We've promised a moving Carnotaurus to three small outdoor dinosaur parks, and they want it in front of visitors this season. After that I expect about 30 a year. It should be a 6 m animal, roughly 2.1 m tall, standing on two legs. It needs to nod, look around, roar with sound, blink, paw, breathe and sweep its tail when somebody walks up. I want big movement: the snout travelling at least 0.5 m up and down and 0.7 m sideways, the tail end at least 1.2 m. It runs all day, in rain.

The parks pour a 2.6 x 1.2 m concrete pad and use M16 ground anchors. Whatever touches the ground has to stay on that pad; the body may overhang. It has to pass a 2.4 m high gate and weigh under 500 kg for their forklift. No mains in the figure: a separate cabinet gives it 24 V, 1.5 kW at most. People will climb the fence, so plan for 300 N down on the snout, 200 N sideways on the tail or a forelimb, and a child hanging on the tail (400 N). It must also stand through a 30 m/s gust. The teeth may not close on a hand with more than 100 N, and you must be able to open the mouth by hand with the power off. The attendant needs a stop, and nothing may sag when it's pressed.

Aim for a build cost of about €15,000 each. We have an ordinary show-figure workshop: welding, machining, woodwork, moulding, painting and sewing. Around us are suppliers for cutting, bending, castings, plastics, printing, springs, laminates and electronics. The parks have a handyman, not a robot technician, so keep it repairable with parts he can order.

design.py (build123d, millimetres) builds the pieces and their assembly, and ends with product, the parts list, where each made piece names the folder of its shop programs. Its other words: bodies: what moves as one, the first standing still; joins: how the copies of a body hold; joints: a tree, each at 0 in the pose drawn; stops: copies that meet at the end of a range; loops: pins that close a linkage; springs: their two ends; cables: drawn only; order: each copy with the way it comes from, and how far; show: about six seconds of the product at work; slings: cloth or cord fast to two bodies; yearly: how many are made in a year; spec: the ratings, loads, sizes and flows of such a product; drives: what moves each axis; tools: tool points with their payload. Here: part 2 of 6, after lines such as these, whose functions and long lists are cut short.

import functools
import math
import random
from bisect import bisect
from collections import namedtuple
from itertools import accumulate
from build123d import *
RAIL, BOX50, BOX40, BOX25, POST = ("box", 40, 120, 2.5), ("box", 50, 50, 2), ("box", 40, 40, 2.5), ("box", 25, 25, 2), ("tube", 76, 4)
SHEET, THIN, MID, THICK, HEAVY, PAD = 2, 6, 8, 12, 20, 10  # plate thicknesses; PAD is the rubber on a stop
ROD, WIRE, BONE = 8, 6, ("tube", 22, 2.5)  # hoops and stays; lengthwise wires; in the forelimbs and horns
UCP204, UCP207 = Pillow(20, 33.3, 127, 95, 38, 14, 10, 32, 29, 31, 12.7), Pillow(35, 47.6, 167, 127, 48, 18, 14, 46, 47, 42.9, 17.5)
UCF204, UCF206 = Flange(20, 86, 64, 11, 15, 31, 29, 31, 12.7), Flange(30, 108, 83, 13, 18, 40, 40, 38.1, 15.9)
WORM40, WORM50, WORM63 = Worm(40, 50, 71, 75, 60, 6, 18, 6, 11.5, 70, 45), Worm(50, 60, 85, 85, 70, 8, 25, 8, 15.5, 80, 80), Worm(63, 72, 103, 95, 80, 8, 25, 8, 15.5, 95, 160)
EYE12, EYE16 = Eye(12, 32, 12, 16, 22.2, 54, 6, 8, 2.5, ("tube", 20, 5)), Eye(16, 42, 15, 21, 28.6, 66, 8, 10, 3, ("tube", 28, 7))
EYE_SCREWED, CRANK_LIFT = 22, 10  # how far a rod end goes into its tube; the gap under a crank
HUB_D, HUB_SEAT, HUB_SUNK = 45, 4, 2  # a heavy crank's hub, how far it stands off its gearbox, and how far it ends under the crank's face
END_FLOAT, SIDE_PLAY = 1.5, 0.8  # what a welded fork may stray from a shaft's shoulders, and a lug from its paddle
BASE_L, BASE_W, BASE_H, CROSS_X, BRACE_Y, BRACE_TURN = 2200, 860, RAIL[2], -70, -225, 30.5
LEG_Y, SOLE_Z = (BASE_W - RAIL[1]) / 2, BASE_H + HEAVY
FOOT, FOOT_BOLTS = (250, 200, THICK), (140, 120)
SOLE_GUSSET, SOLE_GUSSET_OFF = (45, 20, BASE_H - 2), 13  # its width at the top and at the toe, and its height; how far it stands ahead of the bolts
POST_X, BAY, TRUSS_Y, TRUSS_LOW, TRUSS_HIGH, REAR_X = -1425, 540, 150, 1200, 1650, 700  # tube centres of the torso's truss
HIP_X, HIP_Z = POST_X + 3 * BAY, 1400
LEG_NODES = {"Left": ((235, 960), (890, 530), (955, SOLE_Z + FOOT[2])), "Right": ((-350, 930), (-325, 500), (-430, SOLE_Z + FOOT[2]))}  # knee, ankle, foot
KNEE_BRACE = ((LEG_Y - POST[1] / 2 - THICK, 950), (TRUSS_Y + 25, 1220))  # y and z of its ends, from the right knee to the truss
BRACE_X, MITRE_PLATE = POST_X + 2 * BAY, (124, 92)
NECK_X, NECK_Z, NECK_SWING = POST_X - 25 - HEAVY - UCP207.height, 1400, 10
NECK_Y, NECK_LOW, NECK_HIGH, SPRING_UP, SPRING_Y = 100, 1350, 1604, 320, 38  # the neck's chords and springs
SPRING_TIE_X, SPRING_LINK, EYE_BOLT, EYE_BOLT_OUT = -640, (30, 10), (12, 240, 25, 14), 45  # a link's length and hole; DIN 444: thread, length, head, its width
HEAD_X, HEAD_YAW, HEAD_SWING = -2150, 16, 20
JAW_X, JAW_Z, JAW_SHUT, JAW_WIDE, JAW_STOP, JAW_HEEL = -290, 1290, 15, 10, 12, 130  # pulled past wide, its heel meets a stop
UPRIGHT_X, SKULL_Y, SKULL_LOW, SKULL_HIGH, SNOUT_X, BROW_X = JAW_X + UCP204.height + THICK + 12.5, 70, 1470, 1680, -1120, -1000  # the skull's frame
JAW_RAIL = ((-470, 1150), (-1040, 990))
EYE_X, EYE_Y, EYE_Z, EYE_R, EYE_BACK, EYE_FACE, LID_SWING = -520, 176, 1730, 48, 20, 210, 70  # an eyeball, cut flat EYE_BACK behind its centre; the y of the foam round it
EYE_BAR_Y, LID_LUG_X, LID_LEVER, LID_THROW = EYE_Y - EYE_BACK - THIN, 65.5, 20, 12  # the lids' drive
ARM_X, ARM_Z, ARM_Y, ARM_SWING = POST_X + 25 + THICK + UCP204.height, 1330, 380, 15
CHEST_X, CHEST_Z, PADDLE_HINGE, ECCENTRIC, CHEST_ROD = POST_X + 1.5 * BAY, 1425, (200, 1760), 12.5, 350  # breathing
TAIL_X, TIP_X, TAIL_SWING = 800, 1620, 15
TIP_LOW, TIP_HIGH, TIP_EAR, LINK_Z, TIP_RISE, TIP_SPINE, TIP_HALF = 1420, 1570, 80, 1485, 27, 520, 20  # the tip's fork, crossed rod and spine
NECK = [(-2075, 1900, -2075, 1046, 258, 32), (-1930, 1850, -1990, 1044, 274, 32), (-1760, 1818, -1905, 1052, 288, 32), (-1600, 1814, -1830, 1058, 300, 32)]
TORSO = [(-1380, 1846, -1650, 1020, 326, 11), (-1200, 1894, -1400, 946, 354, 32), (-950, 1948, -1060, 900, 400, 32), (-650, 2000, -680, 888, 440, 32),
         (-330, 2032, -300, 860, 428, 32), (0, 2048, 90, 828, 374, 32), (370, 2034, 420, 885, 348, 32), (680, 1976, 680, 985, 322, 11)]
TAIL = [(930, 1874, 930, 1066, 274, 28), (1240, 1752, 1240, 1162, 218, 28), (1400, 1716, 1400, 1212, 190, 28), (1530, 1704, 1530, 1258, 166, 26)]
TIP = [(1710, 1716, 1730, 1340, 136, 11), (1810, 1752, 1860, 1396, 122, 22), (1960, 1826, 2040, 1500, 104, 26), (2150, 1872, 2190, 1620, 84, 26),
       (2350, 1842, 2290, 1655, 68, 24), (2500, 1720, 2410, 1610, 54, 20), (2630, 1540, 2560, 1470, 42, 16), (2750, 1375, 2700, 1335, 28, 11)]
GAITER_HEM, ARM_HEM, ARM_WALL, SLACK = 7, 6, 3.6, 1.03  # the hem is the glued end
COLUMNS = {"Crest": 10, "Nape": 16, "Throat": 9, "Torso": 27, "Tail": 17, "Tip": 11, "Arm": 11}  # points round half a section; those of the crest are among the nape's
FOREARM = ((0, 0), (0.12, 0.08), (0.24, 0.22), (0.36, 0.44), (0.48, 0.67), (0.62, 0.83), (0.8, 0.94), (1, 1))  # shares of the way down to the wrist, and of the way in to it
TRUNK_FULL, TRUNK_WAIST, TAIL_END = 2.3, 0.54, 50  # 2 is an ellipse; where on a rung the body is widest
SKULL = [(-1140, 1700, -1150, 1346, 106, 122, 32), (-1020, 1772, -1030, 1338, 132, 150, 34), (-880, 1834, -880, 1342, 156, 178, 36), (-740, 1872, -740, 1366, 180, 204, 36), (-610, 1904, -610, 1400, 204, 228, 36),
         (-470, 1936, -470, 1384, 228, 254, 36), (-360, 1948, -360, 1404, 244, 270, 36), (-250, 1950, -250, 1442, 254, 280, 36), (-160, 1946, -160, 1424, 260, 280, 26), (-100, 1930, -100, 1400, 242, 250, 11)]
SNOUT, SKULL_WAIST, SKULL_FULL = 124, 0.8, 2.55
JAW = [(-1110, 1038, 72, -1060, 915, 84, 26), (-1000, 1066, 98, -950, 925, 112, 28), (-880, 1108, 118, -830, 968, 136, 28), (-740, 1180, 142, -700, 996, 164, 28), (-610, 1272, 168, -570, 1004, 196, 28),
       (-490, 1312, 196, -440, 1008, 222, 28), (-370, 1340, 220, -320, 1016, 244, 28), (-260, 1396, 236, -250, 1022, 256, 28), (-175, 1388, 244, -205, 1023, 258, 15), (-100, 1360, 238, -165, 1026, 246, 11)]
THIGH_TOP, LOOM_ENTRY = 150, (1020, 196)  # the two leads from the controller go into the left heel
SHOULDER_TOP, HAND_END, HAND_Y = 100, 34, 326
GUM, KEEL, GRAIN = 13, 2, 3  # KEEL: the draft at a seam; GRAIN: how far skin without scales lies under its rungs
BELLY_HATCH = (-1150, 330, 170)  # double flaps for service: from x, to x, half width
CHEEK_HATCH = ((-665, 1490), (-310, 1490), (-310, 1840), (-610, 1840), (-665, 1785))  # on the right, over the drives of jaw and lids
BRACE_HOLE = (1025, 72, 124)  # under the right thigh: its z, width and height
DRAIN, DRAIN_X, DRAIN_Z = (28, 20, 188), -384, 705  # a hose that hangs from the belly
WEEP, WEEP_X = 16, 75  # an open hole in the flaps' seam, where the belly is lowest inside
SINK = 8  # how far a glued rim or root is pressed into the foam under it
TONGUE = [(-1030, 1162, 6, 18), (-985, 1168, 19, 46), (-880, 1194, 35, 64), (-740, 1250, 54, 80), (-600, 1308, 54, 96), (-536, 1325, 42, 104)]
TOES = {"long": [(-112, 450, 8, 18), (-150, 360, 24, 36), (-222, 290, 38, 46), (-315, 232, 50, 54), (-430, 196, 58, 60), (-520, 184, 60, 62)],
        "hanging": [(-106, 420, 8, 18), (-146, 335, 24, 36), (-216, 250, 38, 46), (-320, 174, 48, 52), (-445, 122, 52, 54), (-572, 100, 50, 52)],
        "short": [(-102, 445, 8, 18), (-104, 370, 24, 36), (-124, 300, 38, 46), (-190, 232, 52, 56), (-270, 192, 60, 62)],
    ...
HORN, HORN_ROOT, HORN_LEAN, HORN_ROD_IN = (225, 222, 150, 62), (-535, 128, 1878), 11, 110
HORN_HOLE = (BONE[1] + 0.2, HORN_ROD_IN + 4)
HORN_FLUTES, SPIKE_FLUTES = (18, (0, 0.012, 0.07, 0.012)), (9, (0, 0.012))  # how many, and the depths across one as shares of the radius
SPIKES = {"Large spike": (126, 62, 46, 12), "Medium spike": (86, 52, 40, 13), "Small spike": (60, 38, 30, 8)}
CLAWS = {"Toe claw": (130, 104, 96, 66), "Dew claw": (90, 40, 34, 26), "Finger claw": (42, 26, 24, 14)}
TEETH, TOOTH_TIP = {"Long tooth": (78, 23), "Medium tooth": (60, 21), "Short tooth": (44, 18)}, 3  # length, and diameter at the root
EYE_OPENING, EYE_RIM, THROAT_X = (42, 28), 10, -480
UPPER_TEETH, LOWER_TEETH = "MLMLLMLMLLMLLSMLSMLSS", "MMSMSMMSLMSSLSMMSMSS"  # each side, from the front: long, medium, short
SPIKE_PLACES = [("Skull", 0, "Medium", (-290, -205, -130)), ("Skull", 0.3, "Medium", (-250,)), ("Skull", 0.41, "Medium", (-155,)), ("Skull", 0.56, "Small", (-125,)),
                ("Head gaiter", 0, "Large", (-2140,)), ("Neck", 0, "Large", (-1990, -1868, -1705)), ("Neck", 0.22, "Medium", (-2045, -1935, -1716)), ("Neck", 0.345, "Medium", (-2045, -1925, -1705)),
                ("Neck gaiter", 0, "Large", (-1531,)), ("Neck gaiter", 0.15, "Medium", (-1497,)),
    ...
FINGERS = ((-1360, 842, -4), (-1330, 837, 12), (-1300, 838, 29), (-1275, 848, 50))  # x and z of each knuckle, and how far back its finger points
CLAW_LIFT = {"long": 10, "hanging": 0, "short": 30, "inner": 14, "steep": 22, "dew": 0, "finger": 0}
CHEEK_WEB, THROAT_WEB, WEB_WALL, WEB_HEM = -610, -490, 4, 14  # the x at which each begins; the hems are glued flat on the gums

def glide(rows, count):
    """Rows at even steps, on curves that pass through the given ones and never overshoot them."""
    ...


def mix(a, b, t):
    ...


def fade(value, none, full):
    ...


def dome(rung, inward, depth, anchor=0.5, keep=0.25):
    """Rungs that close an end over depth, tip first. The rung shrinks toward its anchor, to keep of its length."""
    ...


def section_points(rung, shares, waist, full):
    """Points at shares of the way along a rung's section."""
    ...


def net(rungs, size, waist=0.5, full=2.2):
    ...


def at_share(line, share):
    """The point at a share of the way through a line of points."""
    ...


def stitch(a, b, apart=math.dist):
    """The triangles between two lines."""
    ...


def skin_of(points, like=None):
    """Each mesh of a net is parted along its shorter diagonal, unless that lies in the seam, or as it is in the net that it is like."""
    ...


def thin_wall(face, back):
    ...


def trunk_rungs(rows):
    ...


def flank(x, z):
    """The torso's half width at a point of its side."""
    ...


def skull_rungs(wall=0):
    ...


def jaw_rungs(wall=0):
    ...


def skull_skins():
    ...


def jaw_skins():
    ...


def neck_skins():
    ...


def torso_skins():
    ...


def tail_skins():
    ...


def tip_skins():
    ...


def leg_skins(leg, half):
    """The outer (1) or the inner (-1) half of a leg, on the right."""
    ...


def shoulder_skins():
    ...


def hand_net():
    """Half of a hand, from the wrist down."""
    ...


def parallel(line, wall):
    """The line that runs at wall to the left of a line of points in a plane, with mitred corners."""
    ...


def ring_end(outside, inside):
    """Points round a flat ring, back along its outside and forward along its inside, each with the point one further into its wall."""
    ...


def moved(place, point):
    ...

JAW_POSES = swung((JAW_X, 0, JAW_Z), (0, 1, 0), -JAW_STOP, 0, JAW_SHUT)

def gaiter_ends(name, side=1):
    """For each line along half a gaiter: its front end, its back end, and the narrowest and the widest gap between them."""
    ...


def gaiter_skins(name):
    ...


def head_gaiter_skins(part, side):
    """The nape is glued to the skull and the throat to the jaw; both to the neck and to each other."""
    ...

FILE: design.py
def arm_gaiter_skins(half):
    """The outer (1) or the inner (-1) half of a forearm."""
    shoulder, wrist = shoulder_skins()[0].borders[1][::2], hand_net()[0]
    seams = mix(shoulder[0], shoulder[1], 0.5), mix(shoulder[-1], shoulder[-2], 0.5)  # clear of the corners of the armpit, so that both halves end square
    armpit = [(x, flank(x, z) - SINK, z) for x, _, z in glide([mix(*seams, t) for t in (0.03, 0.97)], len(shoulder) - 2)]
    top = ring_end([seams[0], *shoulder[1:-1], seams[1]], [seams[0], *armpit, seams[1]])
    bottom = ring_end(*([(x, HAND_Y + way * y, z) for x, y, z in wrist] for way in (1, -1)))
    columns = []
    for a, b in list(zip(top, bottom))[slice(COLUMNS["Arm"]) if half > 0 else slice(COLUMNS["Arm"] - 1, None)]:
        line, inward = ([Vector(*mix(p, q, drawn)[:2], mix(p, q, down)[2]) for down, drawn in FOREARM] for p, q in zip(a, b))
        slants = [math.hypot(1, (r - p).dot(q - on) / (r - p).Z) for p, on, q, r in zip(line, line[1:], inward[1:], line[2:])]
        columns.append([[tuple(p) for p in line], [mix(p, q, depth) for p, q, depth in zip(line, inward, (ARM_HEM, *(ARM_WALL * slant for slant in slants), ARM_HEM))]])
    return thin_wall(*([list(row) for row in zip(*surface)] for surface in zip(*columns)))


def finger_net(rows, size, plates=0):
    """Half of a toe or finger round its centre line, closed at both ends; plates: the depth between its cross plates."""
    rungs = []
    for k, (x, z, thick, wide) in enumerate(rows):
        (px, pz), (qx, qz) = rows[max(k - 1, 0)][:2], rows[min(k + 1, len(rows) - 1)][:2]
        nx, nz = ((pz - qz) * thick / math.hypot(qx - px, qz - pz), (qx - px) * thick / math.hypot(qx - px, qz - pz))
        rungs.append((x - nx, 0, z - nz, x + nx, 0, z + nz, wide))
    points = net(dome(rungs[0], rungs[1], 1.4 * rows[0][2]) + rungs + dome(rungs[-1], rungs[-2], 0.7 * rows[-1][2])[::-1], size, 0.5, 2.1)
    for row in points[4:-4:3] if plates else ():
        middle = mix(row[0], row[-1], 0.5)
        row[:] = [mix(p, middle, plates / math.dist(p, middle) * fade(j / size[1], 0.6, 0.3)) for j, p in enumerate(row)]
    return points


@functools.cache
def lip_line(upper, count):
    """(x, half width, z) along a lip, from the front to the corner of the mouth."""
    return [rung[3:6] if upper else rung[:3] for rung in glide(skull_rungs() if upper else jaw_rungs(), count)]


def lip_at(upper, x):
    """The half width and the height of a lip."""
    line = lip_line(upper, 48)
    k = min(bisect(line, x, key=lambda p: p[0]), 47)
    return mix(line[k - 1], line[k], (x - line[k - 1][0]) / (line[k][0] - line[k - 1][0]))[1:]


def gum_height(x):
    """Behind the teeth the gums are low, and leave room for the webs when the jaw shuts."""
    return GUM - (GUM - 3.5) * fade(x, CHEEK_WEB - 30, THROAT_WEB - 20)


def vault(upper, x, inside):
    """How far a lining is hollowed, at a distance inside its lip. The palate has room for the tongue, and ahead of the webs for the lower teeth too."""
    deep, wide = (upper * fade(x, web - 15, web - 85) * fade(x, SKULL[0][0] - 60, SKULL[1][0]) for web in (THROAT_WEB, CHEEK_WEB))
    return (16 + 34 * deep) * fade(inside, 40 + 12 * deep - 32 * wide, 100 + 12 * deep - 52 * wide)


def gum(upper, x, y):
    """The height of the palate's face, or of the floor of the mouth."""
    half, z = lip_at(upper, x)
    return z + (1 if upper else -1) * (vault(upper, x, half - abs(y)) - gum_height(x))


def web_edge(x):
    """The y at which a cheek's web leaves its hems."""
    return lip_at(False, x)[0] - WEB_HEM - 3


def pleats(x, y, middle=0):
    """(depth, z) down the back of a web: a hem, pleats that span the mouth at its widest, and a hem. Two pleats merge into one as middle goes from 0 to 2."""
    top, bottom, steps = gum(True, x, y) + 0.5, gum(False, x, y) - 0.5, (0, 1, middle, 1, 0)
    widest, drop = max((moved(pose, (x, 0, bottom)) - (x, 0, top)).length for pose in JAW_POSES), (top - bottom) / 4
    depth = next(d for d in range(4, 99) if sum(math.hypot(drop, d * (q - p)) for p, q in zip(steps, steps[1:])) >= SLACK * widest)
    return [(-WEB_HEM, top), *((depth * step, top - k * drop) for k, step in enumerate(steps)), (-WEB_HEM, bottom)]


def cheek_web_skins():
    """Its face and its back, from the front edge, which curves back between the lips, to the corner of the mouth."""
    face, back = [], []
    for k in range(18):
        x = CHEEK_WEB + (JAW[-1][0] - CHEEK_WEB) * k / 17
        line = pleats(x, web_edge(x), 2 * fade(x, THROAT_WEB + 40, THROAT_WEB + 160))
        for surface, points in ((face, parallel(line, -WEB_WALL)), (back, line)):
            surface.append([(x + curve * (k == 0), web_edge(x) - depth, z) for (depth, z), curve in zip(points, (0, 0, 15, 20, 15, 0, 0))])
    return thin_wall(face, back)


def throat_web_skins():
    """Its face and its back; its ends follow the pleats of the cheeks' webs."""
    face, back, edge = [], [], web_edge(THROAT_WEB)
    for share in (-1, -0.8, -0.6, -0.4, 0, 0.4, 0.6, 0.8, 1):
        line = pleats(THROAT_WEB, share * edge)
        ys = [share * (web_edge(THROAT_WEB + depth) - max(depth, 0) + 1) for depth, _ in line]
        for surface, points in ((face, parallel(line, -WEB_WALL)), (back, line)):
            surface.append([(THROAT_WEB + depth, y, z) for (depth, z), y in zip(points, ys)])
    return thin_wall(face, back)


def lining_skins(upper):
    """The face and the back of the palate or the floor of the mouth: a gum along the lip, and a vault inside it."""
    way, face, back = 1 if upper else -1, [], []
    for x, half, z in lip_line(upper, 48)[1:]:
        across = [half * share for share in (-1, -0.86, -0.7, -0.5, 0, 0.5, 0.7, 0.86, 1)]
        hollow = [way * vault(upper, x, half - abs(y)) for y in across]
        face.append([(x, y, z - way * gum_height(x) + v) for y, v in zip(across, hollow)])
        back.append([(x, y * (half + 3) / half, z + way * 6 + v) for y, v in zip(across, hollow)])
    return thin_wall(face, back)


def facet(*corners):
    return Face(Wire.make_polygon(corners))


def facets(points):
    return [facet(*triangle) for triangle in skin_of(points).triangles]


def rim(a, b):
    """The faces that close the wall between two lines of points."""
    return [facet(*a, *b[::-1])] if all(abs(p[1]) < 1e-6 for p in a + b) else [facet(*triangle) for triangle in stitch(a, b)]


def closed(faces):
    """The solid that a set of faces shuts in."""
    solid = Solid(Shell(faces))
    return solid if solid.volume > 0 else Solid(solid.wrapped.Reversed())


def walled(outer, inner):
    """The solid between two skins."""
    return closed([facet(*triangle) for triangle in outer.triangles + inner.triangles] + [face for a, b in zip(outer.borders, inner.borders) for face in rim(a, b)])


def two_sided(points):
    return closed(facets(points) + facets([[(x, -y, z) for x, y, z in row] for row in points]))


def side_plane(y):
    """A sketch plane at y, with x and z as its axes; it extrudes toward -y."""
    return Plane.XZ.offset(-y)


# ================================================================ the hide
# The head's scales are all six-sided, and the body's fine wrinkles are left to the grain of the moulds
def eye_socket():
    """The room in which an eyeball's lid rolls, about the ball's centre."""
    r = EYE_R + LID_GAP + LID_WALL + 2
    rings = [[(r * math.cos(tilt) * math.cos(turn), r * math.sin(tilt), r * math.cos(tilt) * math.sin(turn)) for turn in (math.pi * (k + 0.5) / 8 for k in range(16))]
             for tilt in map(math.radians, (20, 34, 48, 62, 76))]
    return closed(facets([ring + ring[:1] for ring in rings]) + [facet(*rings[0]), facet(*rings[-1])])


def eye_cavity():
    with BuildPart() as cavity:
        with BuildSketch(side_plane(EYE_FACE - EYE_RIM)), Locations((EYE_X + 18, EYE_Z + 8)):
            RegularPolygon(94, 10)  # room for the eye's plate and the lid's lever
        extrude(amount=110)
        with Locations((EYE_X, EYE_Y, EYE_Z)):
            add(eye_socket())
        with BuildSketch(side_plane(EYE_FACE + 40)), Locations((EYE_X, EYE_Z)):
            Polygon(*((EYE_OPENING[0] * math.cos(a), EYE_OPENING[1] * math.sin(a) * abs(math.sin(a)) ** 0.15) for a in (math.pi * k / 10 for k in range(20))), align=None)
        extrude(amount=60)
    return cavity.part


@functools.cache
def skull_moulding():
    cavity = eye_cavity()
    with BuildPart() as hide:
        add(walled(*skull_skins()), clean=False)
        add(cavity, mode=Mode.SUBTRACT, clean=False)
    return hide.part


@functools.cache
def cheek(mode):
    """The right half of the skull without its flap, or the flap alone."""
    with BuildPart() as hide:
        add(skull_moulding(), clean=False)
        with BuildSketch(side_plane(400)):
            Polygon(*CHEEK_HATCH, align=None)
        extrude(amount=400 - SKULL_Y, mode=mode, clean=False)
    return hide.part


HORN_DRILL = Pos(HORN_ROOT) * Rot(180 - HORN_LEAN, 0, 0) * Pos(0, 0, -20), BONE[1] + 1, 100  # for the horn's rod


def drilled_skull(moulding):
    place, d, depth = HORN_DRILL
    with BuildPart() as hide:
        add(moulding, clean=False)
        with BuildSketch(Plane(place)):
            Circle(d / 2)
        extrude(amount=depth, mode=Mode.SUBTRACT, clean=False)
    return hide.part


def make_right_skull_hide():
    return drilled_skull(cheek(Mode.SUBTRACT))


def make_cheek_flap():
    return cheek(Mode.INTERSECT)


def plain_hide(skins):
    with BuildPart() as hide:
        add(walled(*skins), clean=False)
    return hide.part


@functools.cache
def make_right_jaw_hide():
    return plain_hide(jaw_skins())


@functools.cache
def whole_torso():
    return walled(*torso_skins())


def hatch(x0, x1, half, mode):
    """Cuts a hatch out of the underside of the hide being built, or keeps only its flap."""
    with BuildSketch() as outline:
        Polygon((x0 - 6, -half / 10), (x1 + 6, -half / 10), (x1 - 60, half), (x0 + 60, half), align=None)
    extrude(outline.sketch, TRUSS_LOW, mode=mode, clean=False)


@functools.cache
def make_right_neck_hide():
    return plain_hide(neck_skins())


@functools.cache
def torso_moulding():
    with BuildPart() as hide:
        add(whole_torso(), clean=False)
        with BuildSketch(side_plane(500)):
            with Locations((HIP_X, HIP_Z)):
                RegularPolygon(POST[1] / 2 + 44, 8)  # for the hip tube and the loom
            with Locations((ARM_X, ARM_Z)):
                RegularPolygon(34, 8)  # for the arm shaft
        extrude(amount=300, mode=Mode.SUBTRACT, clean=False)
        hatch(*BELLY_HATCH, Mode.SUBTRACT)
    return hide.part


def make_right_torso_hide():
    with BuildPart() as hide:
        add(torso_moulding(), clean=False)
        with BuildSketch(side_plane(500)), Locations((BRACE_X, BRACE_HOLE[0])):
            Rectangle(*BRACE_HOLE[1:])
        extrude(amount=300, mode=Mode.SUBTRACT, clean=False)
    return hide.part


@functools.cache
def make_right_belly_flap():
    with BuildPart() as flap:
        add(whole_torso(), clean=False)
        hatch(*BELLY_HATCH, Mode.INTERSECT)
        with BuildSketch(Plane.XY.offset(DRAIN_Z)):
            with Locations((DRAIN_X, 0)):
                RegularPolygon(DRAIN[0] / 2 + 0.15, 16)  # for the drain
            with Locations((WEEP_X, 0)):
                RegularPolygon(WEEP / 2, 16)
        extrude(amount=DRAIN[2] + 60, mode=Mode.SUBTRACT, clean=False)
    return flap.part


@functools.cache
def make_right_tail_hide():
    return plain_hide(tail_skins())


@functools.cache
def make_right_tip_hide():
    return plain_hide(tip_skins())


@functools.cache
def make_right_shoulder_hide():
    return plain_hide(shoulder_skins())


def make_right_leg_outer_hide():
    return plain_hide(leg_skins("Right", 1))


def make_right_leg_inner_hide():
    return plain_hide(leg_skins("Right", -1))


def make_left_leg_outer_hide():
    return plain_hide(leg_skins("Left", 1)).mirror(Plane.XZ)


def make_left_leg_inner_hide():
    with BuildPart() as hide:
        add(walled(*leg_skins("Left", -1)).mirror(Plane.XZ), clean=False)
        with BuildSketch(side_plane(200 - LEG_Y)), Locations(LOOM_ENTRY):
            RegularPolygon(30, 8)  # for the two leads
        extrude(amount=190, mode=Mode.SUBTRACT, clean=False)
    return hide.part


def make_left_skull_hide():
    return drilled_skull(skull_moulding()).mirror(Plane.XZ)


def make_left_jaw_hide():
    return make_right_jaw_hide().mirror(Plane.XZ)


def make_left_neck_hide():
    return make_right_neck_hide().mirror(Plane.XZ)


def make_left_torso_hide():
    return torso_moulding().mirror(Plane.XZ)


def make_left_belly_flap():
    return make_right_belly_flap().mirror(Plane.XZ)


def make_left_tail_hide():
    return make_right_tail_hide().mirror(Plane.XZ)


def make_left_tip_hide():
    return make_right_tip_hide().mirror(Plane.XZ)


def make_left_shoulder_hide():
    return make_right_shoulder_hide().mirror(Plane.XZ)


@functools.cache
def make_right_neck_gaiter():
    return plain_hide(gaiter_skins("Neck"))


def make_left_neck_gaiter():
    return make_right_neck_gaiter().mirror(Plane.XZ)


@functools.cache
def make_right_tail_gaiter():
    return plain_hide(gaiter_skins("Tail"))


def make_left_tail_gaiter():
    return make_right_tail_gaiter().mirror(Plane.XZ)


@functools.cache
def make_right_tip_gaiter():
    return plain_hide(gaiter_skins("Tip"))


def make_left_tip_gaiter():
    return make_right_tip_gaiter().mirror(Plane.XZ)


def make_right_nape_gaiter():
    return plain_hide(head_gaiter_skins("Nape", 1))


def make_left_nape_gaiter():
    return plain_hide(head_gaiter_skins("Nape", -1))


def make_right_throat_gaiter():
    return plain_hide(head_gaiter_skins("Throat", 1))


def make_left_throat_gaiter():
    return plain_hide(head_gaiter_skins("Throat", -1))


@functools.cache
def make_right_arm_outer_gaiter():
    return plain_hide(arm_gaiter_skins(1))


def make_left_arm_outer_gaiter():
    return make_right_arm_outer_gaiter().mirror(Plane.XZ)


@functools.cache
def make_right_arm_inner_gaiter():
    return plain_hide(arm_gaiter_skins(-1))


def make_left_arm_inner_gaiter():
    return make_right_arm_inner_gaiter().mirror(Plane.XZ)


def hand_moulding():
    half = hand_net()
    other = [[(x, -y, z) for x, y, z in row] for row in half]
    return closed(facets(half) + facets(other) + [facet(*half[0], *other[0][-2:0:-1])])


def hand_drill():
    """Place, diameter and depth of the hole for the bone"""
    return Pos(ARM_X, 0, ARM_Z) * Rot(0, 180 - ARM_HANG, 0) * Pos(0, 0, BONE_L - 80), BONE[1] + 0.25, 84


def make_hand():
    place, d, depth = hand_drill()
    with BuildPart() as hand:
        add(hand_moulding(), clean=False)
        with BuildSketch(Plane(place)):
            Circle(d / 2)
        extrude(amount=depth, mode=Mode.SUBTRACT, clean=False)
    return hand.part


def lining(upper):
    inside = [(x, half - 34) for x, half, _ in lip_line(False, 44) if x > THROAT_X + 30][::4]
    with BuildPart() as mouth:
        add(walled(*lining_skins(upper)), clean=False)
        with BuildSketch(Plane.XY.offset(1100)):  # the throat, through which the jaw's arms and rod pass
            outline = [(THROAT_X, inside[0][1] - 14), *inside, (0, inside[-1][1] + 12)]
            Polygon(*outline[::-1], *((x, -y) for x, y in outline), align=None)
        extrude(amount=500, dir=(0, 0, 1), mode=Mode.SUBTRACT, clean=False)
    return mouth.part


def make_palate():
    return lining(True)


def make_mouth_floor():
    return lining(False)


@functools.cache
def make_right_cheek_web():
    return plain_hide(cheek_web_skins())


def make_left_cheek_web():
    return make_right_cheek_web().mirror(Plane.XZ)


def make_throat_web():
    """Behind the tongue; it hides the jaw's drive."""
    return plain_hide(throat_web_skins())


def toe(kind, size, plates=0):
    """It ends in a flat seat for its claw."""
    seat = Plane(claw_place(kind))
    points = [[tuple(Vector(p) - seat.z_dir * max(seat.z_dir.dot(Vector(p) - seat.origin), 0)) for p in row] for row in finger_net(TOES[kind], size, plates)]
    with BuildPart() as part:
        add(two_sided(points), clean=False)
    return part.part


def make_tongue():
    with BuildPart() as tongue:
        for x, z, thick, wide in TONGUE:
            with BuildSketch(Plane.YZ.offset(x)), Locations((0, z)):
                Ellipse(wide, thick)
        loft()
    return tongue.part


def make_long_toe():
    return toe("long", (42, 9), 6.5)


def make_hanging_toe():
    return toe("hanging", (42, 9), 6.5)


def make_inner_toe():
    return toe("inner", (30, 9), 6.5)


def make_short_toe():
    return toe("short", (30, 9), 6)


def make_steep_toe():
    return toe("steep", (30, 9), 6)


def make_dew_toe():
    return toe("dew", (14, 9))


def make_finger():
    return toe("finger", (10, 8))


def pointed(length, long, wide, bend, tip=2.0, belly=0.62):
    """A claw standing on z = 0, its tip curving toward +x."""
    with BuildPart() as point:
        for t in (0, 0.35, 0.6, 0.82, 1) if bend < wide / 2 else (0, 0.18, 0.36, 0.52, 0.66, 0.78, 0.9, 1):
            size = 1 - t ** (1 + belly)
            with BuildSketch(Plane.XY.offset(length * t)), Locations((bend * t * t, 0)):
                Ellipse(tip + (wide / 2 - tip) * size, tip * long / wide + (long / 2 - tip * long / wide) * size, rotation=90)
        loft(ruled=True)
    return point.part


def fluted(length, long, wide, bend, flutes, outline):
    """A horn or spike standing on z = 0, fluted from root to tip; outline: the shares of its length, of its width and of its bend at each ring."""
    count, depths = flutes
    star = [polar((1 - depth) / 2, 360 * k / count / len(depths)) for k, depth in enumerate(depths * count)]
    rings = [[(bend * aside + long * size * p.X, wide * size * p.Y, length * t) for p in star] for t, size, aside in outline]
    sides = [facet(low[k - 1], low[k], high[k], high[k - 1]) for low, high in zip(rings, rings[1:]) for k in range(len(star))]
    return closed([*sides, facet(*rings[0]), facet(*rings[-1])])


def spike(name):
    with BuildPart() as point:
        add(fluted(*SPIKES[name], SPIKE_FLUTES, [(t, 1 - 0.86 * t ** 1.5, t * t) for t in (0, 0.42, 0.75, 1)]), clean=False)
    return point.part


def make_large_spike():
    return spike("Large spike")


def make_medium_spike():
    return spike("Medium spike")


def make_small_spike():
    return spike("Small spike")


def tooth(name):
    length, root = TEETH[name]
    with BuildPart() as point:
        with BuildSketch(Plane.XZ):
            with BuildLine():
                Polyline((TOOTH_TIP / 2, length), (0, length), (0, 0), (root / 2, 0))
                ThreePointArc((root / 2, 0), (0.38 * root, length / 2), (TOOTH_TIP / 2, length))
            make_face()
        revolve(axis=Axis.Z)
    return point.part


def make_long_tooth():
    return tooth("Long tooth")


def make_medium_tooth():
    return tooth("Medium tooth")


def make_short_tooth():
    return tooth("Short tooth")


def make_toe_claw():
    return pointed(*CLAWS["Toe claw"], 5, 1.6)


def make_dew_claw():
    return pointed(*CLAWS["Dew claw"])


def make_finger_claw():
    return pointed(*CLAWS["Finger claw"], 1.5)


def make_horn():
    outline = ((0, 1), (0.15, 0.87), (0.42, 0.71), (0.65, 0.53), (0.83, 0.34), (0.95, 0.17), (1, 0.07))
    with BuildPart() as horn:
        add(fluted(*HORN, HORN_FLUTES, [(t, size, t) for t, size in outline]), clean=False)
        Cylinder(HORN_HOLE[0] / 2, HORN_HOLE[1], align=(Align.CENTER, Align.CENTER, Align.MIN), mode=Mode.SUBTRACT)  # for its rod
    return horn.part


# ---------------------------------------------------------------- where the small pieces stand
def standing(at, up, lean=(1, 0, 0)):
    """The place of a pointed piece: its root at a point, its tip curving toward lean."""
    up = Vector(up).normalized()
    return Plane(at, x_dir=Vector(lean) - up * Vector(lean).dot(up), z_dir=up).location


@functools.cache
def spike_row(part, share):
    """Points along a length of hide at a share of the way down from the spine, each with a point a little further down."""
    if part.endswith("gaiter"):
        a, b = ([[at_share([end[k][0] for end in gaiter_ends(part.split()[0])], s) for s in (share, share + 0.01)] for k in (0, 1)])
        return [mix(a[0] + a[1], b[0] + b[1], t) for t in (0, 1)]
    rungs, *form = (skull_rungs(), SKULL_WAIST, SKULL_FULL) if part == "Skull" else (trunk_rungs({"Neck": NECK, "Torso": TORSO, "Tail": TAIL, "Tip": TIP}[part]), TRUNK_WAIST, TRUNK_FULL)
    return [p + q for p, q in (section_points(rung, (share, share + 0.01), *form) for rung in glide(rungs, 40))]


def spike_place(part, x, share, side):
    """On the hide at x, a share of the way down from the spine. Spikes lean up and back."""
    row = spike_row(part, share)
    k = min(max(bisect(row, x, key=lambda pair: pair[0]), 1), len(row) - 1)
    pair = mix(row[k - 1], row[k], (x - row[k - 1][0]) / (row[k][0] - row[k - 1][0]))
    out = (Vector(row[k][:3]) - Vector(row[k - 1][:3])).cross(Vector(pair[3:]) - Vector(pair[:3])).normalized()
    up = out + Vector(0.2, 0, 0.6) * (0.6 if part == "Tip" else 1) if share else Vector(out.X, 0, out.Z)
    at = Vector(pair[:3]) - (out if share else up) * (1 if part.endswith("gaiter") else (SINK + 3 * bool(share)) * (0.7 if part in ("Neck", "Tip") else 1))
    return standing((at.X, side * at.Y, at.Z), (up.X, side * up.Y, up.Z))


def spikes(name):
    """(length of hide, side, place) of every spike of one size."""
    return [(part, side, spike_place(part, x, share, side))
            for part, share, size, xs in SPIKE_PLACES if name.startswith(size) for x in xs for side in ((-1, 1) if share else (1,))]


def teeth(name):
    """(upper or not, place) of every tooth of one size, at steps along the gums that widen toward the back."""
    out = []
    for upper, pattern, last_x in ((True, UPPER_TEETH, -665), (False, LOWER_TEETH, -640)):
        line = [Vector(p) for p in lip_line(upper, 400) if p[0] < last_x]
        run = [0, *accumulate((b - a).length for a, b in zip(line, line[1:]))]
        for k, size in enumerate(pattern):
            share = (k + 0.55) / len(pattern)
            i = bisect(run, run[-1] * (0.86 * share + 0.14 * share * share)) - 1
            along = (line[i + 1] - line[i]).normalized()
            at = line[i] + Vector(along.Y, -along.X, 0).normalized() * 15
            z = lip_at(upper, at.X)[1] + (3.5 - GUM) * (1 if upper else -1)
            up = (0.1 + 0.25 * share ** 3, 0, -1) if upper else (-0.3, 0, 1)
            out += [(upper, standing((at.X, side * at.Y, z), up)) for side in (-1, 1) if name[0] == size]
    return out


def claw_place(kind):
    """At the end of a toe, pointing on along it and curving down."""
    (px, pz, _, _), (x, z, thick, _) = TOES[kind][-2:]
    along = Rot(0, CLAW_LIFT[kind], 0) * Pos(x - px, 0, z - pz)
    way = along.position.normalized()
    return standing(Vector(x, 0, z) + way * (0.3 * thick), way, (-way.Z, 0, way.X))


DEW_PLACES = [Pos(x, side * (LEG_Y - 92), 520) * Rot(0, 0, side * 125) for x, side in ((925, -1), (-290, 1))]
FINGER_PLACES = {side: [Pos(x, side * (HAND_Y + 6), z) * Rot(0, -tilt, 0) * Rot(0, 0, -side * 90) for x, z, tilt in FINGERS] for side in (-1, 1)}


# ================================================================ linkages
def polar(length, angle):
    return Vector(length * math.cos(math.radians(angle)), length * math.sin(math.radians(angle)))


def bearing_of(vector):
    return math.degrees(math.atan2(vector.Y, vector.X))


class Linkage:
    """A crank that rocks a lever through a rod, drawn in its own plane. The crank's centre lies on the chord of the lever's swing, on the side
    that toward gives; the lever stands now degrees from its middle. One turn of the crank is one stroke out and back."""

    def __init__(self, pivot, lever, middle, throw, rod, toward, now=0):
        self.pivot, self.lever, self.throw, self.rod, self.angle, self.chord = Vector(pivot), lever, throw, rod, middle + now, middle + 90 * toward
        self.centre = self.pivot + polar(math.sqrt(lever ** 2 - throw ** 2), middle) + polar(rod, self.chord)
        self.tip = self.pivot + polar(lever, self.angle)
        reach = self.tip - self.centre
        self.pin = self.centre + polar(throw, bearing_of(reach) + math.degrees(math.acos((throw ** 2 + reach.length ** 2 - rod ** 2) / (2 * throw * reach.length))))


# Brushed 24 V motors at 1800 rpm; over 100:1 a planetary stage comes before the worm.
# A drive: watts, ratio, gearbox, motor diameter and length, grams, the way the motor points, where the home switch stands, the motor plate's thickness,
# the way that the motor's socket faces, the gap under the crank, and whether the worm wheel has a slip clutch. A clutch is set to what its gearbox bears:
# whoever pushes harder on snout, jaw or tail turns the crank back to its dead centre, where the rod bears straight on the shaft
Drive = namedtuple("Drive", "watts ratio box motor_d motor_l grams turn switch plate socket lift clutch")
DRIVES = {"Neck": Drive(450, 180, WORM63, 100, 190, 11500, 90, -90, MID, (0, -1, 0), 2 * CRANK_LIFT, True), "Head": Drive(150, 180, WORM50, 80, 130, 6200, 0, 0, THIN, (1, 0, 0), CRANK_LIFT, True),
          "Jaw": Drive(120, 60, WORM40, 70, 130, 4100, 180, 0, THIN, (0, -1, 0), CRANK_LIFT, True), "Arm": Drive(60, 90, WORM40, 60, 110, 3500, 0, -90, THIN, (1, 0, 0), CRANK_LIFT, False),
          "Chest": Drive(60, 120, WORM40, 60, 110, 3500, 90, -90, THIN, (0, 0, 1), CRANK_LIFT, False), "Tail": Drive(200, 150, WORM50, 80, 170, 6800, 180, 90, THIN, (0, 0, 1), CRANK_LIFT, True)}
HUBS = {"Neck": "Neck crank hub", "Head": "Crank hub", "Tail": "Crank hub"}
LID_CHORD = math.sqrt(LID_LEVER ** 2 - LID_THROW ** 2)  # the lids' crank turns midway between the eyes; the left lid's lever points up, the right one's down
LINKS = {"Neck": Linkage((NECK_X, NECK_Z), 300, -90, 52.5, 475, 1), "Head": Linkage((HEAD_X, 0), 200, 52, 69, 262, -1, -HEAD_YAW),
         "Jaw": Linkage((JAW_X, JAW_Z), 150, 180 - (JAW_SHUT - JAW_WIDE) / 2, 33, 290, -1, (JAW_SHUT - JAW_WIDE) / 2), "Arm": Linkage((ARM_X, ARM_Z), 100, 90, 26, 150, -1),
         "Tail": Linkage((TAIL_X, 0), 250, 120, 65, 310, 1),
         "Lid": Linkage((EYE_Y, 0), LID_LEVER, math.degrees(math.acos(-LID_CHORD / EYE_Y)), LID_THROW, math.sqrt(EYE_Y ** 2 - LID_CHORD ** 2), 1, LID_SWING / 2)}
CROSSED_ROD = math.hypot(TIP_X - TAIL_X, 2 * TIP_EAR)
CHEST_PIN_Y = math.sqrt(CHEST_ROD ** 2 - ECCENTRIC ** 2)
ECCENTRIC_D, ECCENTRIC_L, ECCENTRIC_BORE, ECCENTRIC_LIFT, SHAFT_FLAT = 50, 52, 20, 8, 7.5
SWITCH, SWITCH_HOLES, SWITCH_GAP = (28, 17, 17), ((20, -5), (20, 5)), 1.2  # a block proximity switch, from its sensing face; it sees steel to 5


def nose_of(name):
    """The radius of a crank round its pin."""
    return 6 if name == "Lid" else 20 if name == "Neck" else 16


def seat_of(name):
    """Where a crank's bore begins and ends, from the face of its gearbox."""
    drive = DRIVES[name]
    top = drive.plate + drive.lift + HEAVY
    return (HUB_SEAT, top - HUB_SUNK) if name in HUBS else (top - HEAVY, top)


def switch_place(name):
    """The home switch on its motor plate, from the crank's centre. It sees the crank's nose, or the head of the eccentric's set screw."""
    reach = SHAFT_FLAT + 25 if name == "Chest" else LINKS[name].throw + nose_of(name)
    return Rot(0, 0, DRIVES[name].switch if name in DRIVES else 90) * Pos(reach + SWITCH_GAP, 0)


def gearbox_holes(box):
    return [polar(box.circle / 2, 45 + 90 * k) for k in range(4)]


# ================================================================ sawn tube and bar
def slant(a, b):
    """The angle of the line from a to b."""
    return math.degrees(math.atan2(b[1] - a[1], b[0] - a[0]))


def leg_members(side):
    """(section, length, start cut, end cut) of a leg's three tubes, each mitred to the next; the thigh is mitred across to the plate at the hip tube's end."""
    nodes = [(HIP_X, HIP_Z), *LEG_NODES[side]]
    ways = [slant(a, b) for a, b in zip(nodes, nodes[1:])]
    turns = [(b - a) / 2 for a, b in zip(ways, ways[1:])] + [-90 - ways[-1]]
    starts = [(-45 if side == "Right" else 45, 0), (0, turns[0]), (0, turns[1])]
    return [(POST, math.dist(a, b) - MITRE_ROOM * (a is nodes[0]), start, (0, -turn)) for a, b, start, turn in zip(nodes, nodes[1:], starts, turns)]


def hip_cut(side):
    """The hip tube runs along y; this is its mitre toward a thigh, which hangs from it at a slant."""
    way = polar(1, slant((HIP_X, HIP_Z), LEG_NODES[side][0])) * (1 if side == "Left" else -1)
    return math.degrees(math.atan(-way.X)), math.degrees(math.atan(way.Y))


MITRE_ROOM, KNEE_TURN = MID / math.sqrt(2), slant(*((-y, z) for y, z in KNEE_BRACE))  # what a mitre plate takes from each of its tubes
WEB, SPAN = TRUSS_HIGH - TRUSS_LOW - 50, 2 * TRUSS_Y - 50  # between the truss's chords: upward and across
DIAGONAL_RUN = BAY - 150
DIAGONAL_TURN = slant((0, 0), (DIAGONAL_RUN, WEB))
BRACE_L = (BASE_W / 2 - RAIL[1] - BRACE_Y) / math.sin(math.radians(BRACE_TURN))
FORK_NOSE, FORK_BACK, FORK_POST = 62, 135, (112, 100)  # a fork plate from its shaft; where its post stands
HEAD_LOW, HEAD_HIGH = NECK_LOW + 20 + THIN + CRANK_LIFT + HEAVY - THICK, NECK_HIGH - 56  # undersides of the plates on a shaft
TAIL_LOW, TAIL_HIGH = TRUSS_LOW + 25 + THIN + CRANK_LIFT + HEAVY - THICK, TRUSS_HIGH - 61
TIP_PLATES = (LINK_Z - 16 - THICK, TIP_HIGH - 39)
TAIL_KEEL = ((TAIL_X + 120, TAIL_LOW + 42), (TIP_X - 110, TIP_LOW + 40))

TAIL_TOP_Z, TAIL_KEEL_TURN = TIP_HIGH - 38, slant(*TAIL_KEEL)
HORN_ROD_RISE = HORN_ROOT[2] - SKULL_HIGH - 37.5
STAYS = (80, 120, 160, 200, 240)


def rod_tube(length, eye=EYE12):
    return eye.tube, length - 2 * (eye.reach - EYE_SCREWED)


CUT_LIST = {"Side rail": (RAIL, BASE_L - RAIL[1], (-45, 0), (45, 0)), "End rail": (RAIL, BASE_W - RAIL[1], (-45, 0), (45, 0)), "Cross rail": (RAIL, BASE_W - 2 * RAIL[1]),
            "Base brace": (BOX40, BRACE_L, (BRACE_TURN, 0), (BRACE_TURN - 90, 0)), "Ledge": (("rect", 40, THIN), 200),
            **{f"{side} {name}": member for side in LEG_NODES for name, member in zip(("thigh post", "shin post", "foot post"), leg_members(side))},
            "Hip tube": (POST, 2 * (LEG_Y - MITRE_ROOM), hip_cut("Left"), hip_cut("Right")), "Knee brace": (("box", 50, 50, 3), math.dist(*KNEE_BRACE), (0, KNEE_TURN), (0, KNEE_TURN)),
            "Truss chord": (BOX50, REAR_X - POST_X + 50), "Truss post": (BOX50, WEB), "Truss tie": (BOX50, SPAN),
            "Truss diagonal": (BOX25, math.hypot(DIAGONAL_RUN, WEB), (0, DIAGONAL_TURN - 90), (0, DIAGONAL_TURN - 90)),
            "Neck chord": (BOX40, NECK_X + 15 - HEAD_X - FORK_NOSE), "Neck post": (BOX40, NECK_HIGH - NECK_LOW - 40 - 2 * THICK), "Pelvis post": (BOX40, WEB - 2 * THICK), "Stop stub": (BOX40, 45),
            "Spring pin": (("round", 16), 180),
            "Skull upright": (BOX25, SKULL_HIGH + 12.5 - JAW_Z + 70), "Snout rail": (BOX25, UPRIGHT_X - 12.5 - SNOUT_X), "Brow rail": (BOX25, UPRIGHT_X - 12.5 - BROW_X),
            "Snout post": (BOX25, SKULL_HIGH - SKULL_LOW - 25), "Skull tie": (BOX25, 2 * SKULL_Y - 25), "Eye bar": (BOX25, 2 * EYE_BAR_Y), "Jaw rail": (BOX25, math.dist(*JAW_RAIL)),
            "Horn rod": (BONE, HORN_ROD_RISE / math.cos(math.radians(HORN_LEAN)) + HORN_ROD_IN, (HORN_LEAN, 0)),
            "Tail post": (BOX40, TAIL_HIGH - TAIL_LOW - THICK), "Tail chord": (BOX40, TAIL_KEEL[1][0] - TAIL_KEEL[0][0]), "Tail end post": (BOX40, TIP_HIGH - TIP_LOW - 2 * THICK),
            "Tail keel": (BOX40, math.dist(*TAIL_KEEL), (0, TAIL_KEEL_TURN), (0, TAIL_KEEL_TURN)),
            "Tip post": (("rect", 25, 25), TIP_PLATES[1] - TIP_PLATES[0] - THICK), "Tip spine": (("box", 25, 2 * TIP_HALF, 2), TIP_SPINE, (0, TIP_RISE)), "Tip socket": (("rect", 40, 40), 60),
            **{hub: (("round", HUB_D), seat_of(name)[1] - HUB_SEAT) for name, hub in HUBS.items()},
            "Neck rod": rod_tube(LINKS["Neck"].rod, EYE16), **{f"{name} rod": rod_tube(LINKS[name].rod) for name in ("Head", "Arm", "Tail")},
            "Chest rod": rod_tube(CHEST_ROD), "Crossed rod": rod_tube(CROSSED_ROD), "Eccentric": (("round", ECCENTRIC_D), ECCENTRIC_L), "Arm hub": (("rect", 40, 40), 30),
            "Arm shaft": (("round", 20), 2 * ARM_Y), "Lid shaft": (("round", 6), 34), **{f"Stay {length}": (("round", ROD), length) for length in STAYS}}


def sawn(section, length, start=(0, 0), end=(0, 0)):
    """A length of stock along x from 0, its width along y."""
    kind, *size = section
    with BuildPart() as bar:
        with BuildSketch(Plane.YZ.offset(-100)):
            if kind == "box":
                RectangleRounded(size[0], size[1], size[2] + 1)
                RectangleRounded(size[0] - 2 * size[2], size[1] - 2 * size[2], 1, mode=Mode.SUBTRACT)
            elif kind == "rect":
                Rectangle(*size)
            else:
                Circle(size[0] / 2)
                if kind == "tube":
                    Circle(size[0] / 2 - size[1], mode=Mode.SUBTRACT)
        extrude(amount=length + 200)
        for x, (mitre, bevel), keep in ((0, start, Keep.TOP), (length, end, Keep.BOTTOM)):
            split(bisect_by=Plane((x, 0, 0), z_dir=(1, -math.tan(math.radians(mitre)), -math.tan(math.radians(bevel)))), keep=keep)
    return bar.part


def bore(at, along, d, depth, point=0):
    """Cuts a hole into the part being built; point is the diameter of the drill whose cone ends it."""
    with Locations(Plane(at, z_dir=along)):
        Cylinder(d / 2, depth, align=(Align.CENTER, Align.CENTER, Align.MIN), mode=Mode.SUBTRACT)
        if point:
            with Locations((0, 0, depth)):
                Cone(point / 2, 0, 0.3 * point, align=(Align.CENTER, Align.CENTER, Align.MIN), mode=Mode.SUBTRACT)


ROD_TAP = 30


def tapped_rod(name, thread=12):
    """Thick tube, tapped at both ends for its rod ends."""
    section, length = CUT_LIST[name]
    with BuildPart() as rod:
        add(sawn(section, length))
        bore((0, 0, 0), (1, 0, 0), thread, ROD_TAP)
        bore((length, 0, 0), (-1, 0, 0), thread, ROD_TAP)
    return rod.part


def make_neck_rod():
    return tapped_rod("Neck rod", 16)


def make_head_rod():
    return tapped_rod("Head rod")


def make_arm_rod():
    return tapped_rod("Arm rod")


def make_tail_rod():
    return tapped_rod("Tail rod")


def make_chest_rod():
    return tapped_rod("Chest rod")


def make_crossed_rod():
    return tapped_rod("Crossed rod")


ECCENTRIC_TAP, ECCENTRIC_DRILL, ECCENTRIC_SET = 19.5, 23, 9


def make_eccentric():
    """A cap for each end of the chest motor's shaft: a set screw on the shaft's flat drives it, and its pin stands off centre."""
    with BuildPart() as cap:
        add(sawn(*CUT_LIST["Eccentric"]))
        bore((0, 0, 0), (1, 0, 0), WORM40.shaft, ECCENTRIC_BORE + 2, WORM40.shaft)
        bore((ECCENTRIC_L, 0, ECCENTRIC), (-1, 0, 0), 12, ECCENTRIC_TAP)
        bore((ECCENTRIC_L, 0, ECCENTRIC), (-1, 0, 0), 10.2, ECCENTRIC_DRILL, 10.2)
        bore((ECCENTRIC_SET, 0, 0), (0, 0, 1), 8, ECCENTRIC_D / 2)
    return cap.part


def make_arm_hub():
    with BuildPart() as hub:
        add(sawn(*CUT_LIST["Arm hub"]))
        bore((0, 0, 0), (1, 0, 0), 20.05, 30)
        bore((15, -20, 0), (0, 1, 0), 6, 40)
    return hub.part


def keyway(box, place, length):
    """Cuts a keyway, toward the place's x, into the part being built."""
    with Locations(place):
        Box(box.key_top + 0.3, box.key, length, align=(Align.MIN, Align.CENTER, Align.MIN), mode=Mode.SUBTRACT)


def crank_hub(name):
    """Welded into its crank, then reamed and broached; its keyway lies toward +y."""
    section, length = CUT_LIST[HUBS[name]]
    with BuildPart() as hub:
        add(sawn(section, length))
        bore((0, 0, 0), (1, 0, 0), DRIVES[name].box.shaft, length)
        keyway(DRIVES[name].box, Plane.YZ, length)
    return hub.part


def make_neck_crank_hub():
    return crank_hub("Neck")


def make_crank_hub():
    return crank_hub("Head")


ARM_HANG, BONE_L = 4.5, 435  # how far back of plumb the bones hang, and how far down they reach
ARM_PINS = [Pos(x, 0, 0) * Rot(-turn, 0, 0) for x, turn in ((15, ARM_HANG), (ARM_Y - CRANK_LIFT - HEAVY / 2, 0), (2 * ARM_Y - 15, ARM_HANG))]


def make_arm_shaft():
    """Bright bar, cross-drilled for the pins of its lever and of both arms."""
    with BuildPart() as shaft:
        add(sawn(*CUT_LIST["Arm shaft"]))
        with Locations(*ARM_PINS):
            Cylinder(3, 20, rotation=(90, 0, 0), mode=Mode.SUBTRACT)
    return shaft.part


TIP_ROD, TIP_PIN = 14, 20


def make_tip_socket():
    """A cross pin holds the tail's spring rod in it, and keeps it from turning."""
    with BuildPart() as part:
        add(sawn(*CUT_LIST["Tip socket"]))
        bore((0, 0, 0), (1, 0, 0), TIP_ROD + 0.5, 60)
        bore((TIP_PIN, -20, 0), (0, 1, 0), 6, 40)
    return part.part


def make_side_rail():
    return sawn(*CUT_LIST["Side rail"])


def make_end_rail():
    return sawn(*CUT_LIST["End rail"])


def make_cross_rail():
    return sawn(*CUT_LIST["Cross rail"])


def make_base_brace():
    return sawn(*CUT_LIST["Base brace"])


def make_ledge():
    return sawn(*CUT_LIST["Ledge"])


def make_left_thigh_post():
    return sawn(*CUT_LIST["Left thigh post"])


def make_left_shin_post():
    return sawn(*CUT_LIST["Left shin post"])


def make_left_foot_post():
    return sawn(*CUT_LIST["Left foot post"])


def make_right_thigh_post():
    return sawn(*CUT_LIST["Right thigh post"])


def make_right_shin_post():
    return sawn(*CUT_LIST["Right shin post"])


def make_right_foot_post():
    return sawn(*CUT_LIST["Right foot post"])


def make_hip_tube():
    return sawn(*CUT_LIST["Hip tube"])


def make_knee_brace():
    """With the right thigh it makes a triangle, which takes the body's overhang off the hip."""
    return sawn(*CUT_LIST["Knee brace"])


def make_truss_chord():
    return sawn(*CUT_LIST["Truss chord"])


def make_truss_post():
    return sawn(*CUT_LIST["Truss post"])


def make_truss_tie():
    return sawn(*CUT_LIST["Truss tie"])


def make_truss_diagonal():
    return sawn(*CUT_LIST["Truss diagonal"])


def make_neck_chord():
    return sawn(*CUT_LIST["Neck chord"])


def make_neck_post():
    return sawn(*CUT_LIST["Neck post"])


def make_pelvis_post():
    return sawn(*CUT_LIST["Pelvis post"])


def make_stop_stub():
    return sawn(*CUT_LIST["Stop stub"])


def make_spring_pin():
    return sawn(*CUT_LIST["Spring pin"])


def make_skull_upright():
    return sawn(*CUT_LIST["Skull upright"])


def make_snout_rail():
    return sawn(*CUT_LIST["Snout rail"])


def make_brow_rail():
    return sawn(*CUT_LIST["Brow rail"])


def make_snout_post():
    return sawn(*CUT_LIST["Snout post"])


def make_skull_tie():
    return sawn(*CUT_LIST["Skull tie"])


def make_eye_bar():
    return sawn(*CUT_LIST["Eye bar"])


def make_jaw_rail():
    return sawn(*CUT_LIST["Jaw rail"])


def make_horn_rod():
    return sawn(*CUT_LIST["Horn rod"])


def make_tail_post():
    return sawn(*CUT_LIST["Tail post"])


def make_tail_chord():
    return sawn(*CUT_LIST["Tail chord"])


def make_tail_end_post():
    return sawn(*CUT_LIST["Tail end post"])


def make_tail_keel():
    return sawn(*CUT_LIST["Tail keel"])


def make_tip_post():
    return sawn(*CUT_LIST["Tip post"])


def make_tip_spine():
    return sawn(*CUT_LIST["Tip spine"])


def make_lid_shaft():
    return sawn(*CUT_LIST["Lid shaft"])


def make_stay_80():
    return sawn(*CUT_LIST["Stay 80"])


def make_stay_120():
    return sawn(*CUT_LIST["Stay 120"])


def make_stay_160():
    return sawn(*CUT_LIST["Stay 160"])


def make_stay_200():
    return sawn(*CUT_LIST["Stay 200"])


def make_stay_240():
    return sawn(*CUT_LIST["Stay 240"])


# ================================================================ turned pieces
def pivot(seat, middle, between, length):
    """A shaft along z about its middle: a bearing seat at each end, with a shoulder for the inner ring."""
    r, big, a, b = seat / 2 - 0.01, middle / 2, between / 2, length / 2
    half = [(big, a - 1), (big - 1, a), (r, a), (r, b - 1), (r - 1, b), (0, b)]
    with BuildPart() as shaft:
        with BuildSketch(Plane.XZ):
            Polygon(*((x, -z) for x, z in half[::-1]), *half, align=None)
        revolve()
    return shaft.part


def between_pillows(unit, y):
    return unit.shaft, unit.shaft + 5, 2 * (y - unit.inset), round(2 * (y - unit.inset + unit.long)) + 4


def between_flanges(unit, outside):
    between = outside + 2 * (unit.centre - unit.inset) - END_FLOAT
    return unit.shaft, unit.shaft + 5, between, round(between + 2 * unit.long) + 4


# Seat, middle diameter, length between the shoulders, length
SHAFTS = {"Neck shaft": between_pillows(UCP207, TRUSS_Y), "Jaw shaft": between_pillows(UCP204, SKULL_Y), "Head shaft": between_flanges(UCF206, NECK_HIGH - NECK_LOW - 40),
          "Tail shaft": between_flanges(UCF206, WEB), "Tip shaft": between_flanges(UCF204, TIP_HIGH - TIP_LOW)}


def make_neck_shaft():
    return pivot(*SHAFTS["Neck shaft"])


def make_jaw_shaft():
    return pivot(*SHAFTS["Jaw shaft"])


def make_head_shaft():
    return pivot(*SHAFTS["Head shaft"])


def make_tail_shaft():
    return pivot(*SHAFTS["Tail shaft"])


def make_tip_shaft():
    return pivot(*SHAFTS["Tip shaft"])


def ring(outer, inner, length):
    with BuildPart() as part:
        Cylinder(outer / 2, length, align=(Align.CENTER, Align.CENTER, Align.MIN))
        Hole(inner / 2)
    return part.part


def make_pin_spacer():
    return ring(17, 12.2, EYE12.spacer)


def make_neck_pin_spacer():
    return ring(22, 16.2, EYE16.spacer)


# ================================================================ plates
def wrap(*circles):
    """The face that a taut band shuts in round circles (x, y, radius), listed anticlockwise; it passes inside a negative radius."""
    spans = []
    for (ax, ay, ar), (bx, by, br) in zip(circles, circles[1:] + circles[:1]):
        out = slant((ax, ay), (bx, by)) - math.degrees(math.acos((ar - br) / math.dist((ax, ay), (bx, by))))
        spans.append((out, Vector(ax, ay) + polar(ar, out), Vector(bx, by) + polar(br, out)))
    edges = []
    for (x, y, r), (came, _, start), (out, end, onward) in zip(circles, spans[-1:] + spans, spans):
        turn = (out - came) % 360 if r > 0 else -((came - out) % 360)
        edges += [Edge.make_three_point_arc(start, Vector(x, y) + polar(r, came + turn / 2), end)] if r else []
        edges.append(Edge.make_line(end, onward))
    return Face(Wire(edges))


def oblong(x0, y0, x1, y1, r=6):
    return wrap((x0 + r, y0 + r, r), (x1 - r, y0 + r, r), (x1 - r, y1 - r, r), (x0 + r, y1 - r, r))


def plate(outline, thickness, *holes):
    """A flat piece on z = 0; each of holes is a diameter and its places."""
    with BuildPart() as flat:
        extrude(outline, thickness, dir=(0, 0, 1))
        for d, *places in holes:
            with Locations(*places):
                Hole(d / 2)
    return flat.part


def grid(x, y):
    return [(i * x / 2, j * y / 2) for i in (-1, 1) for j in (-1, 1)]


def on_axis(length, angle, r):
    return polar(length, angle).X, polar(length, angle).Y, r


def make_anchor_lug():
    """In three corners of the base, for an M16 ground anchor"""
    return plate(wrap((10, 10, 10), (90, 10, 10), (62, 62, 20), (10, 90, 10)), MID, (18, (52, 52)))


HEEL_LUG_Y = -250


def make_heel_anchor_lug():
    """The left foot covers the fourth corner, so this one stands behind the rear rail, open to a drill from above"""
    return plate(wrap((0, -50, 0), (32, 0, 24), (0, 50, 0)), THICK, (18, (32, 0)))


def make_tow_eye():
    return plate(wrap((0, -24, 0), (50, 0, 18), (0, 24, 0)), MID, (20, (50, 0)))


def make_sole_bar():
    """Two of them lie across the rail under each foot, tapped for its bolts, and wide where they are welded to it."""
    y, edge = FOOT_BOLTS[1] / 2, RAIL[1] / 2
    return plate(wrap((0, -y, 20), (40, -edge, 0), (40, edge, 0), (0, y, 20), (-40, edge, 0), (-40, -edge, 0)), HEAVY, (16, (0, -y), (0, y)))


def make_sole_gusset():
    """Under a sole bar and down the inner side of the rail, which it keeps square when the foot twists it"""
    top, toe, high = SOLE_GUSSET
    return plate(wrap((0, 0, 0), (0, -high, 0), (toe, -high, 0), (top, -toe, 0), (top, 0, 0)), THIN)


def make_foot_plate():
    return plate(oblong(-FOOT[0] / 2, -FOOT[1] / 2, FOOT[0] / 2, FOOT[1] / 2, 85), FOOT[2], (17.5, *grid(*FOOT_BOLTS)))


def make_foot_gusset():
    return plate(wrap((0, 0, 0), (52, 0, 0), (52, 10, 0), (10, 90, 0), (0, 90, 0)), THIN)


def make_hip_plate():
    """Stands between the chords in place of a post, and carries the truss on the hip tube."""
    low, high = TRUSS_LOW + 25 - HIP_Z, TRUSS_HIGH - 25 - HIP_Z
    return plate(wrap((-32, low, 0), (32, low, 0), (0, 0, 64), (32, high, 0), (-32, high, 0), (0, 0, 64)), MID, (POST[1] + 0.3, (0, 0)))


def make_mitre_plate():
    """Lies in the mitre between hip tube and thigh post, and keeps both round."""
    (long, wide), r = MITRE_PLATE, MITRE_PLATE[1] / 2
    return plate(wrap(((wide - long) / 2, 0, r), ((long - wide) / 2, 0, r)), MID)


def make_knee_plate():
    """Welded along the right thigh and shin, across their mitre; the brace stands on it."""
    knee, ankle, _ = LEG_NODES["Right"]
    foot = (BRACE_X - knee[0], KNEE_BRACE[0][1] - knee[1])
    return plate(wrap(on_axis(90, slant(knee, ankle), 20), on_axis(100, slant(knee, (HIP_X, HIP_Z)), 20), (foot[0] - 22, foot[1] + 42, 10), (foot[0] - 22, foot[1] - 42, 10)), THICK)


def make_neck_bearing_pad():
    return plate(oblong(-86, -21, 86, 21), HEAVY, (UCP207.bolt, (-UCP207.bolts / 2, 0), (UCP207.bolts / 2, 0)))


def make_bearing_pad():
    return plate(oblong(-65, -19, 65, 19), THICK, (UCP204.bolt, (-UCP204.bolts / 2, 0), (UCP204.bolts / 2, 0)))


def make_stop_pad():
    """Rubber; it catches a link whose rod has failed."""
    return plate(oblong(-16, -16, 16, 16, 4), PAD)


def make_spring_lug():
    """Lies against the back of its tie, and takes the eye bolt that draws a spring up."""
    low = TRUSS_HIGH - 20 - NECK_Z - SPRING_UP
    return plate(wrap((-24, low, 0), (24, low, 0), (0, 0, 20)), MID, (EYE_BOLT[0] + 1, (0, 0)))
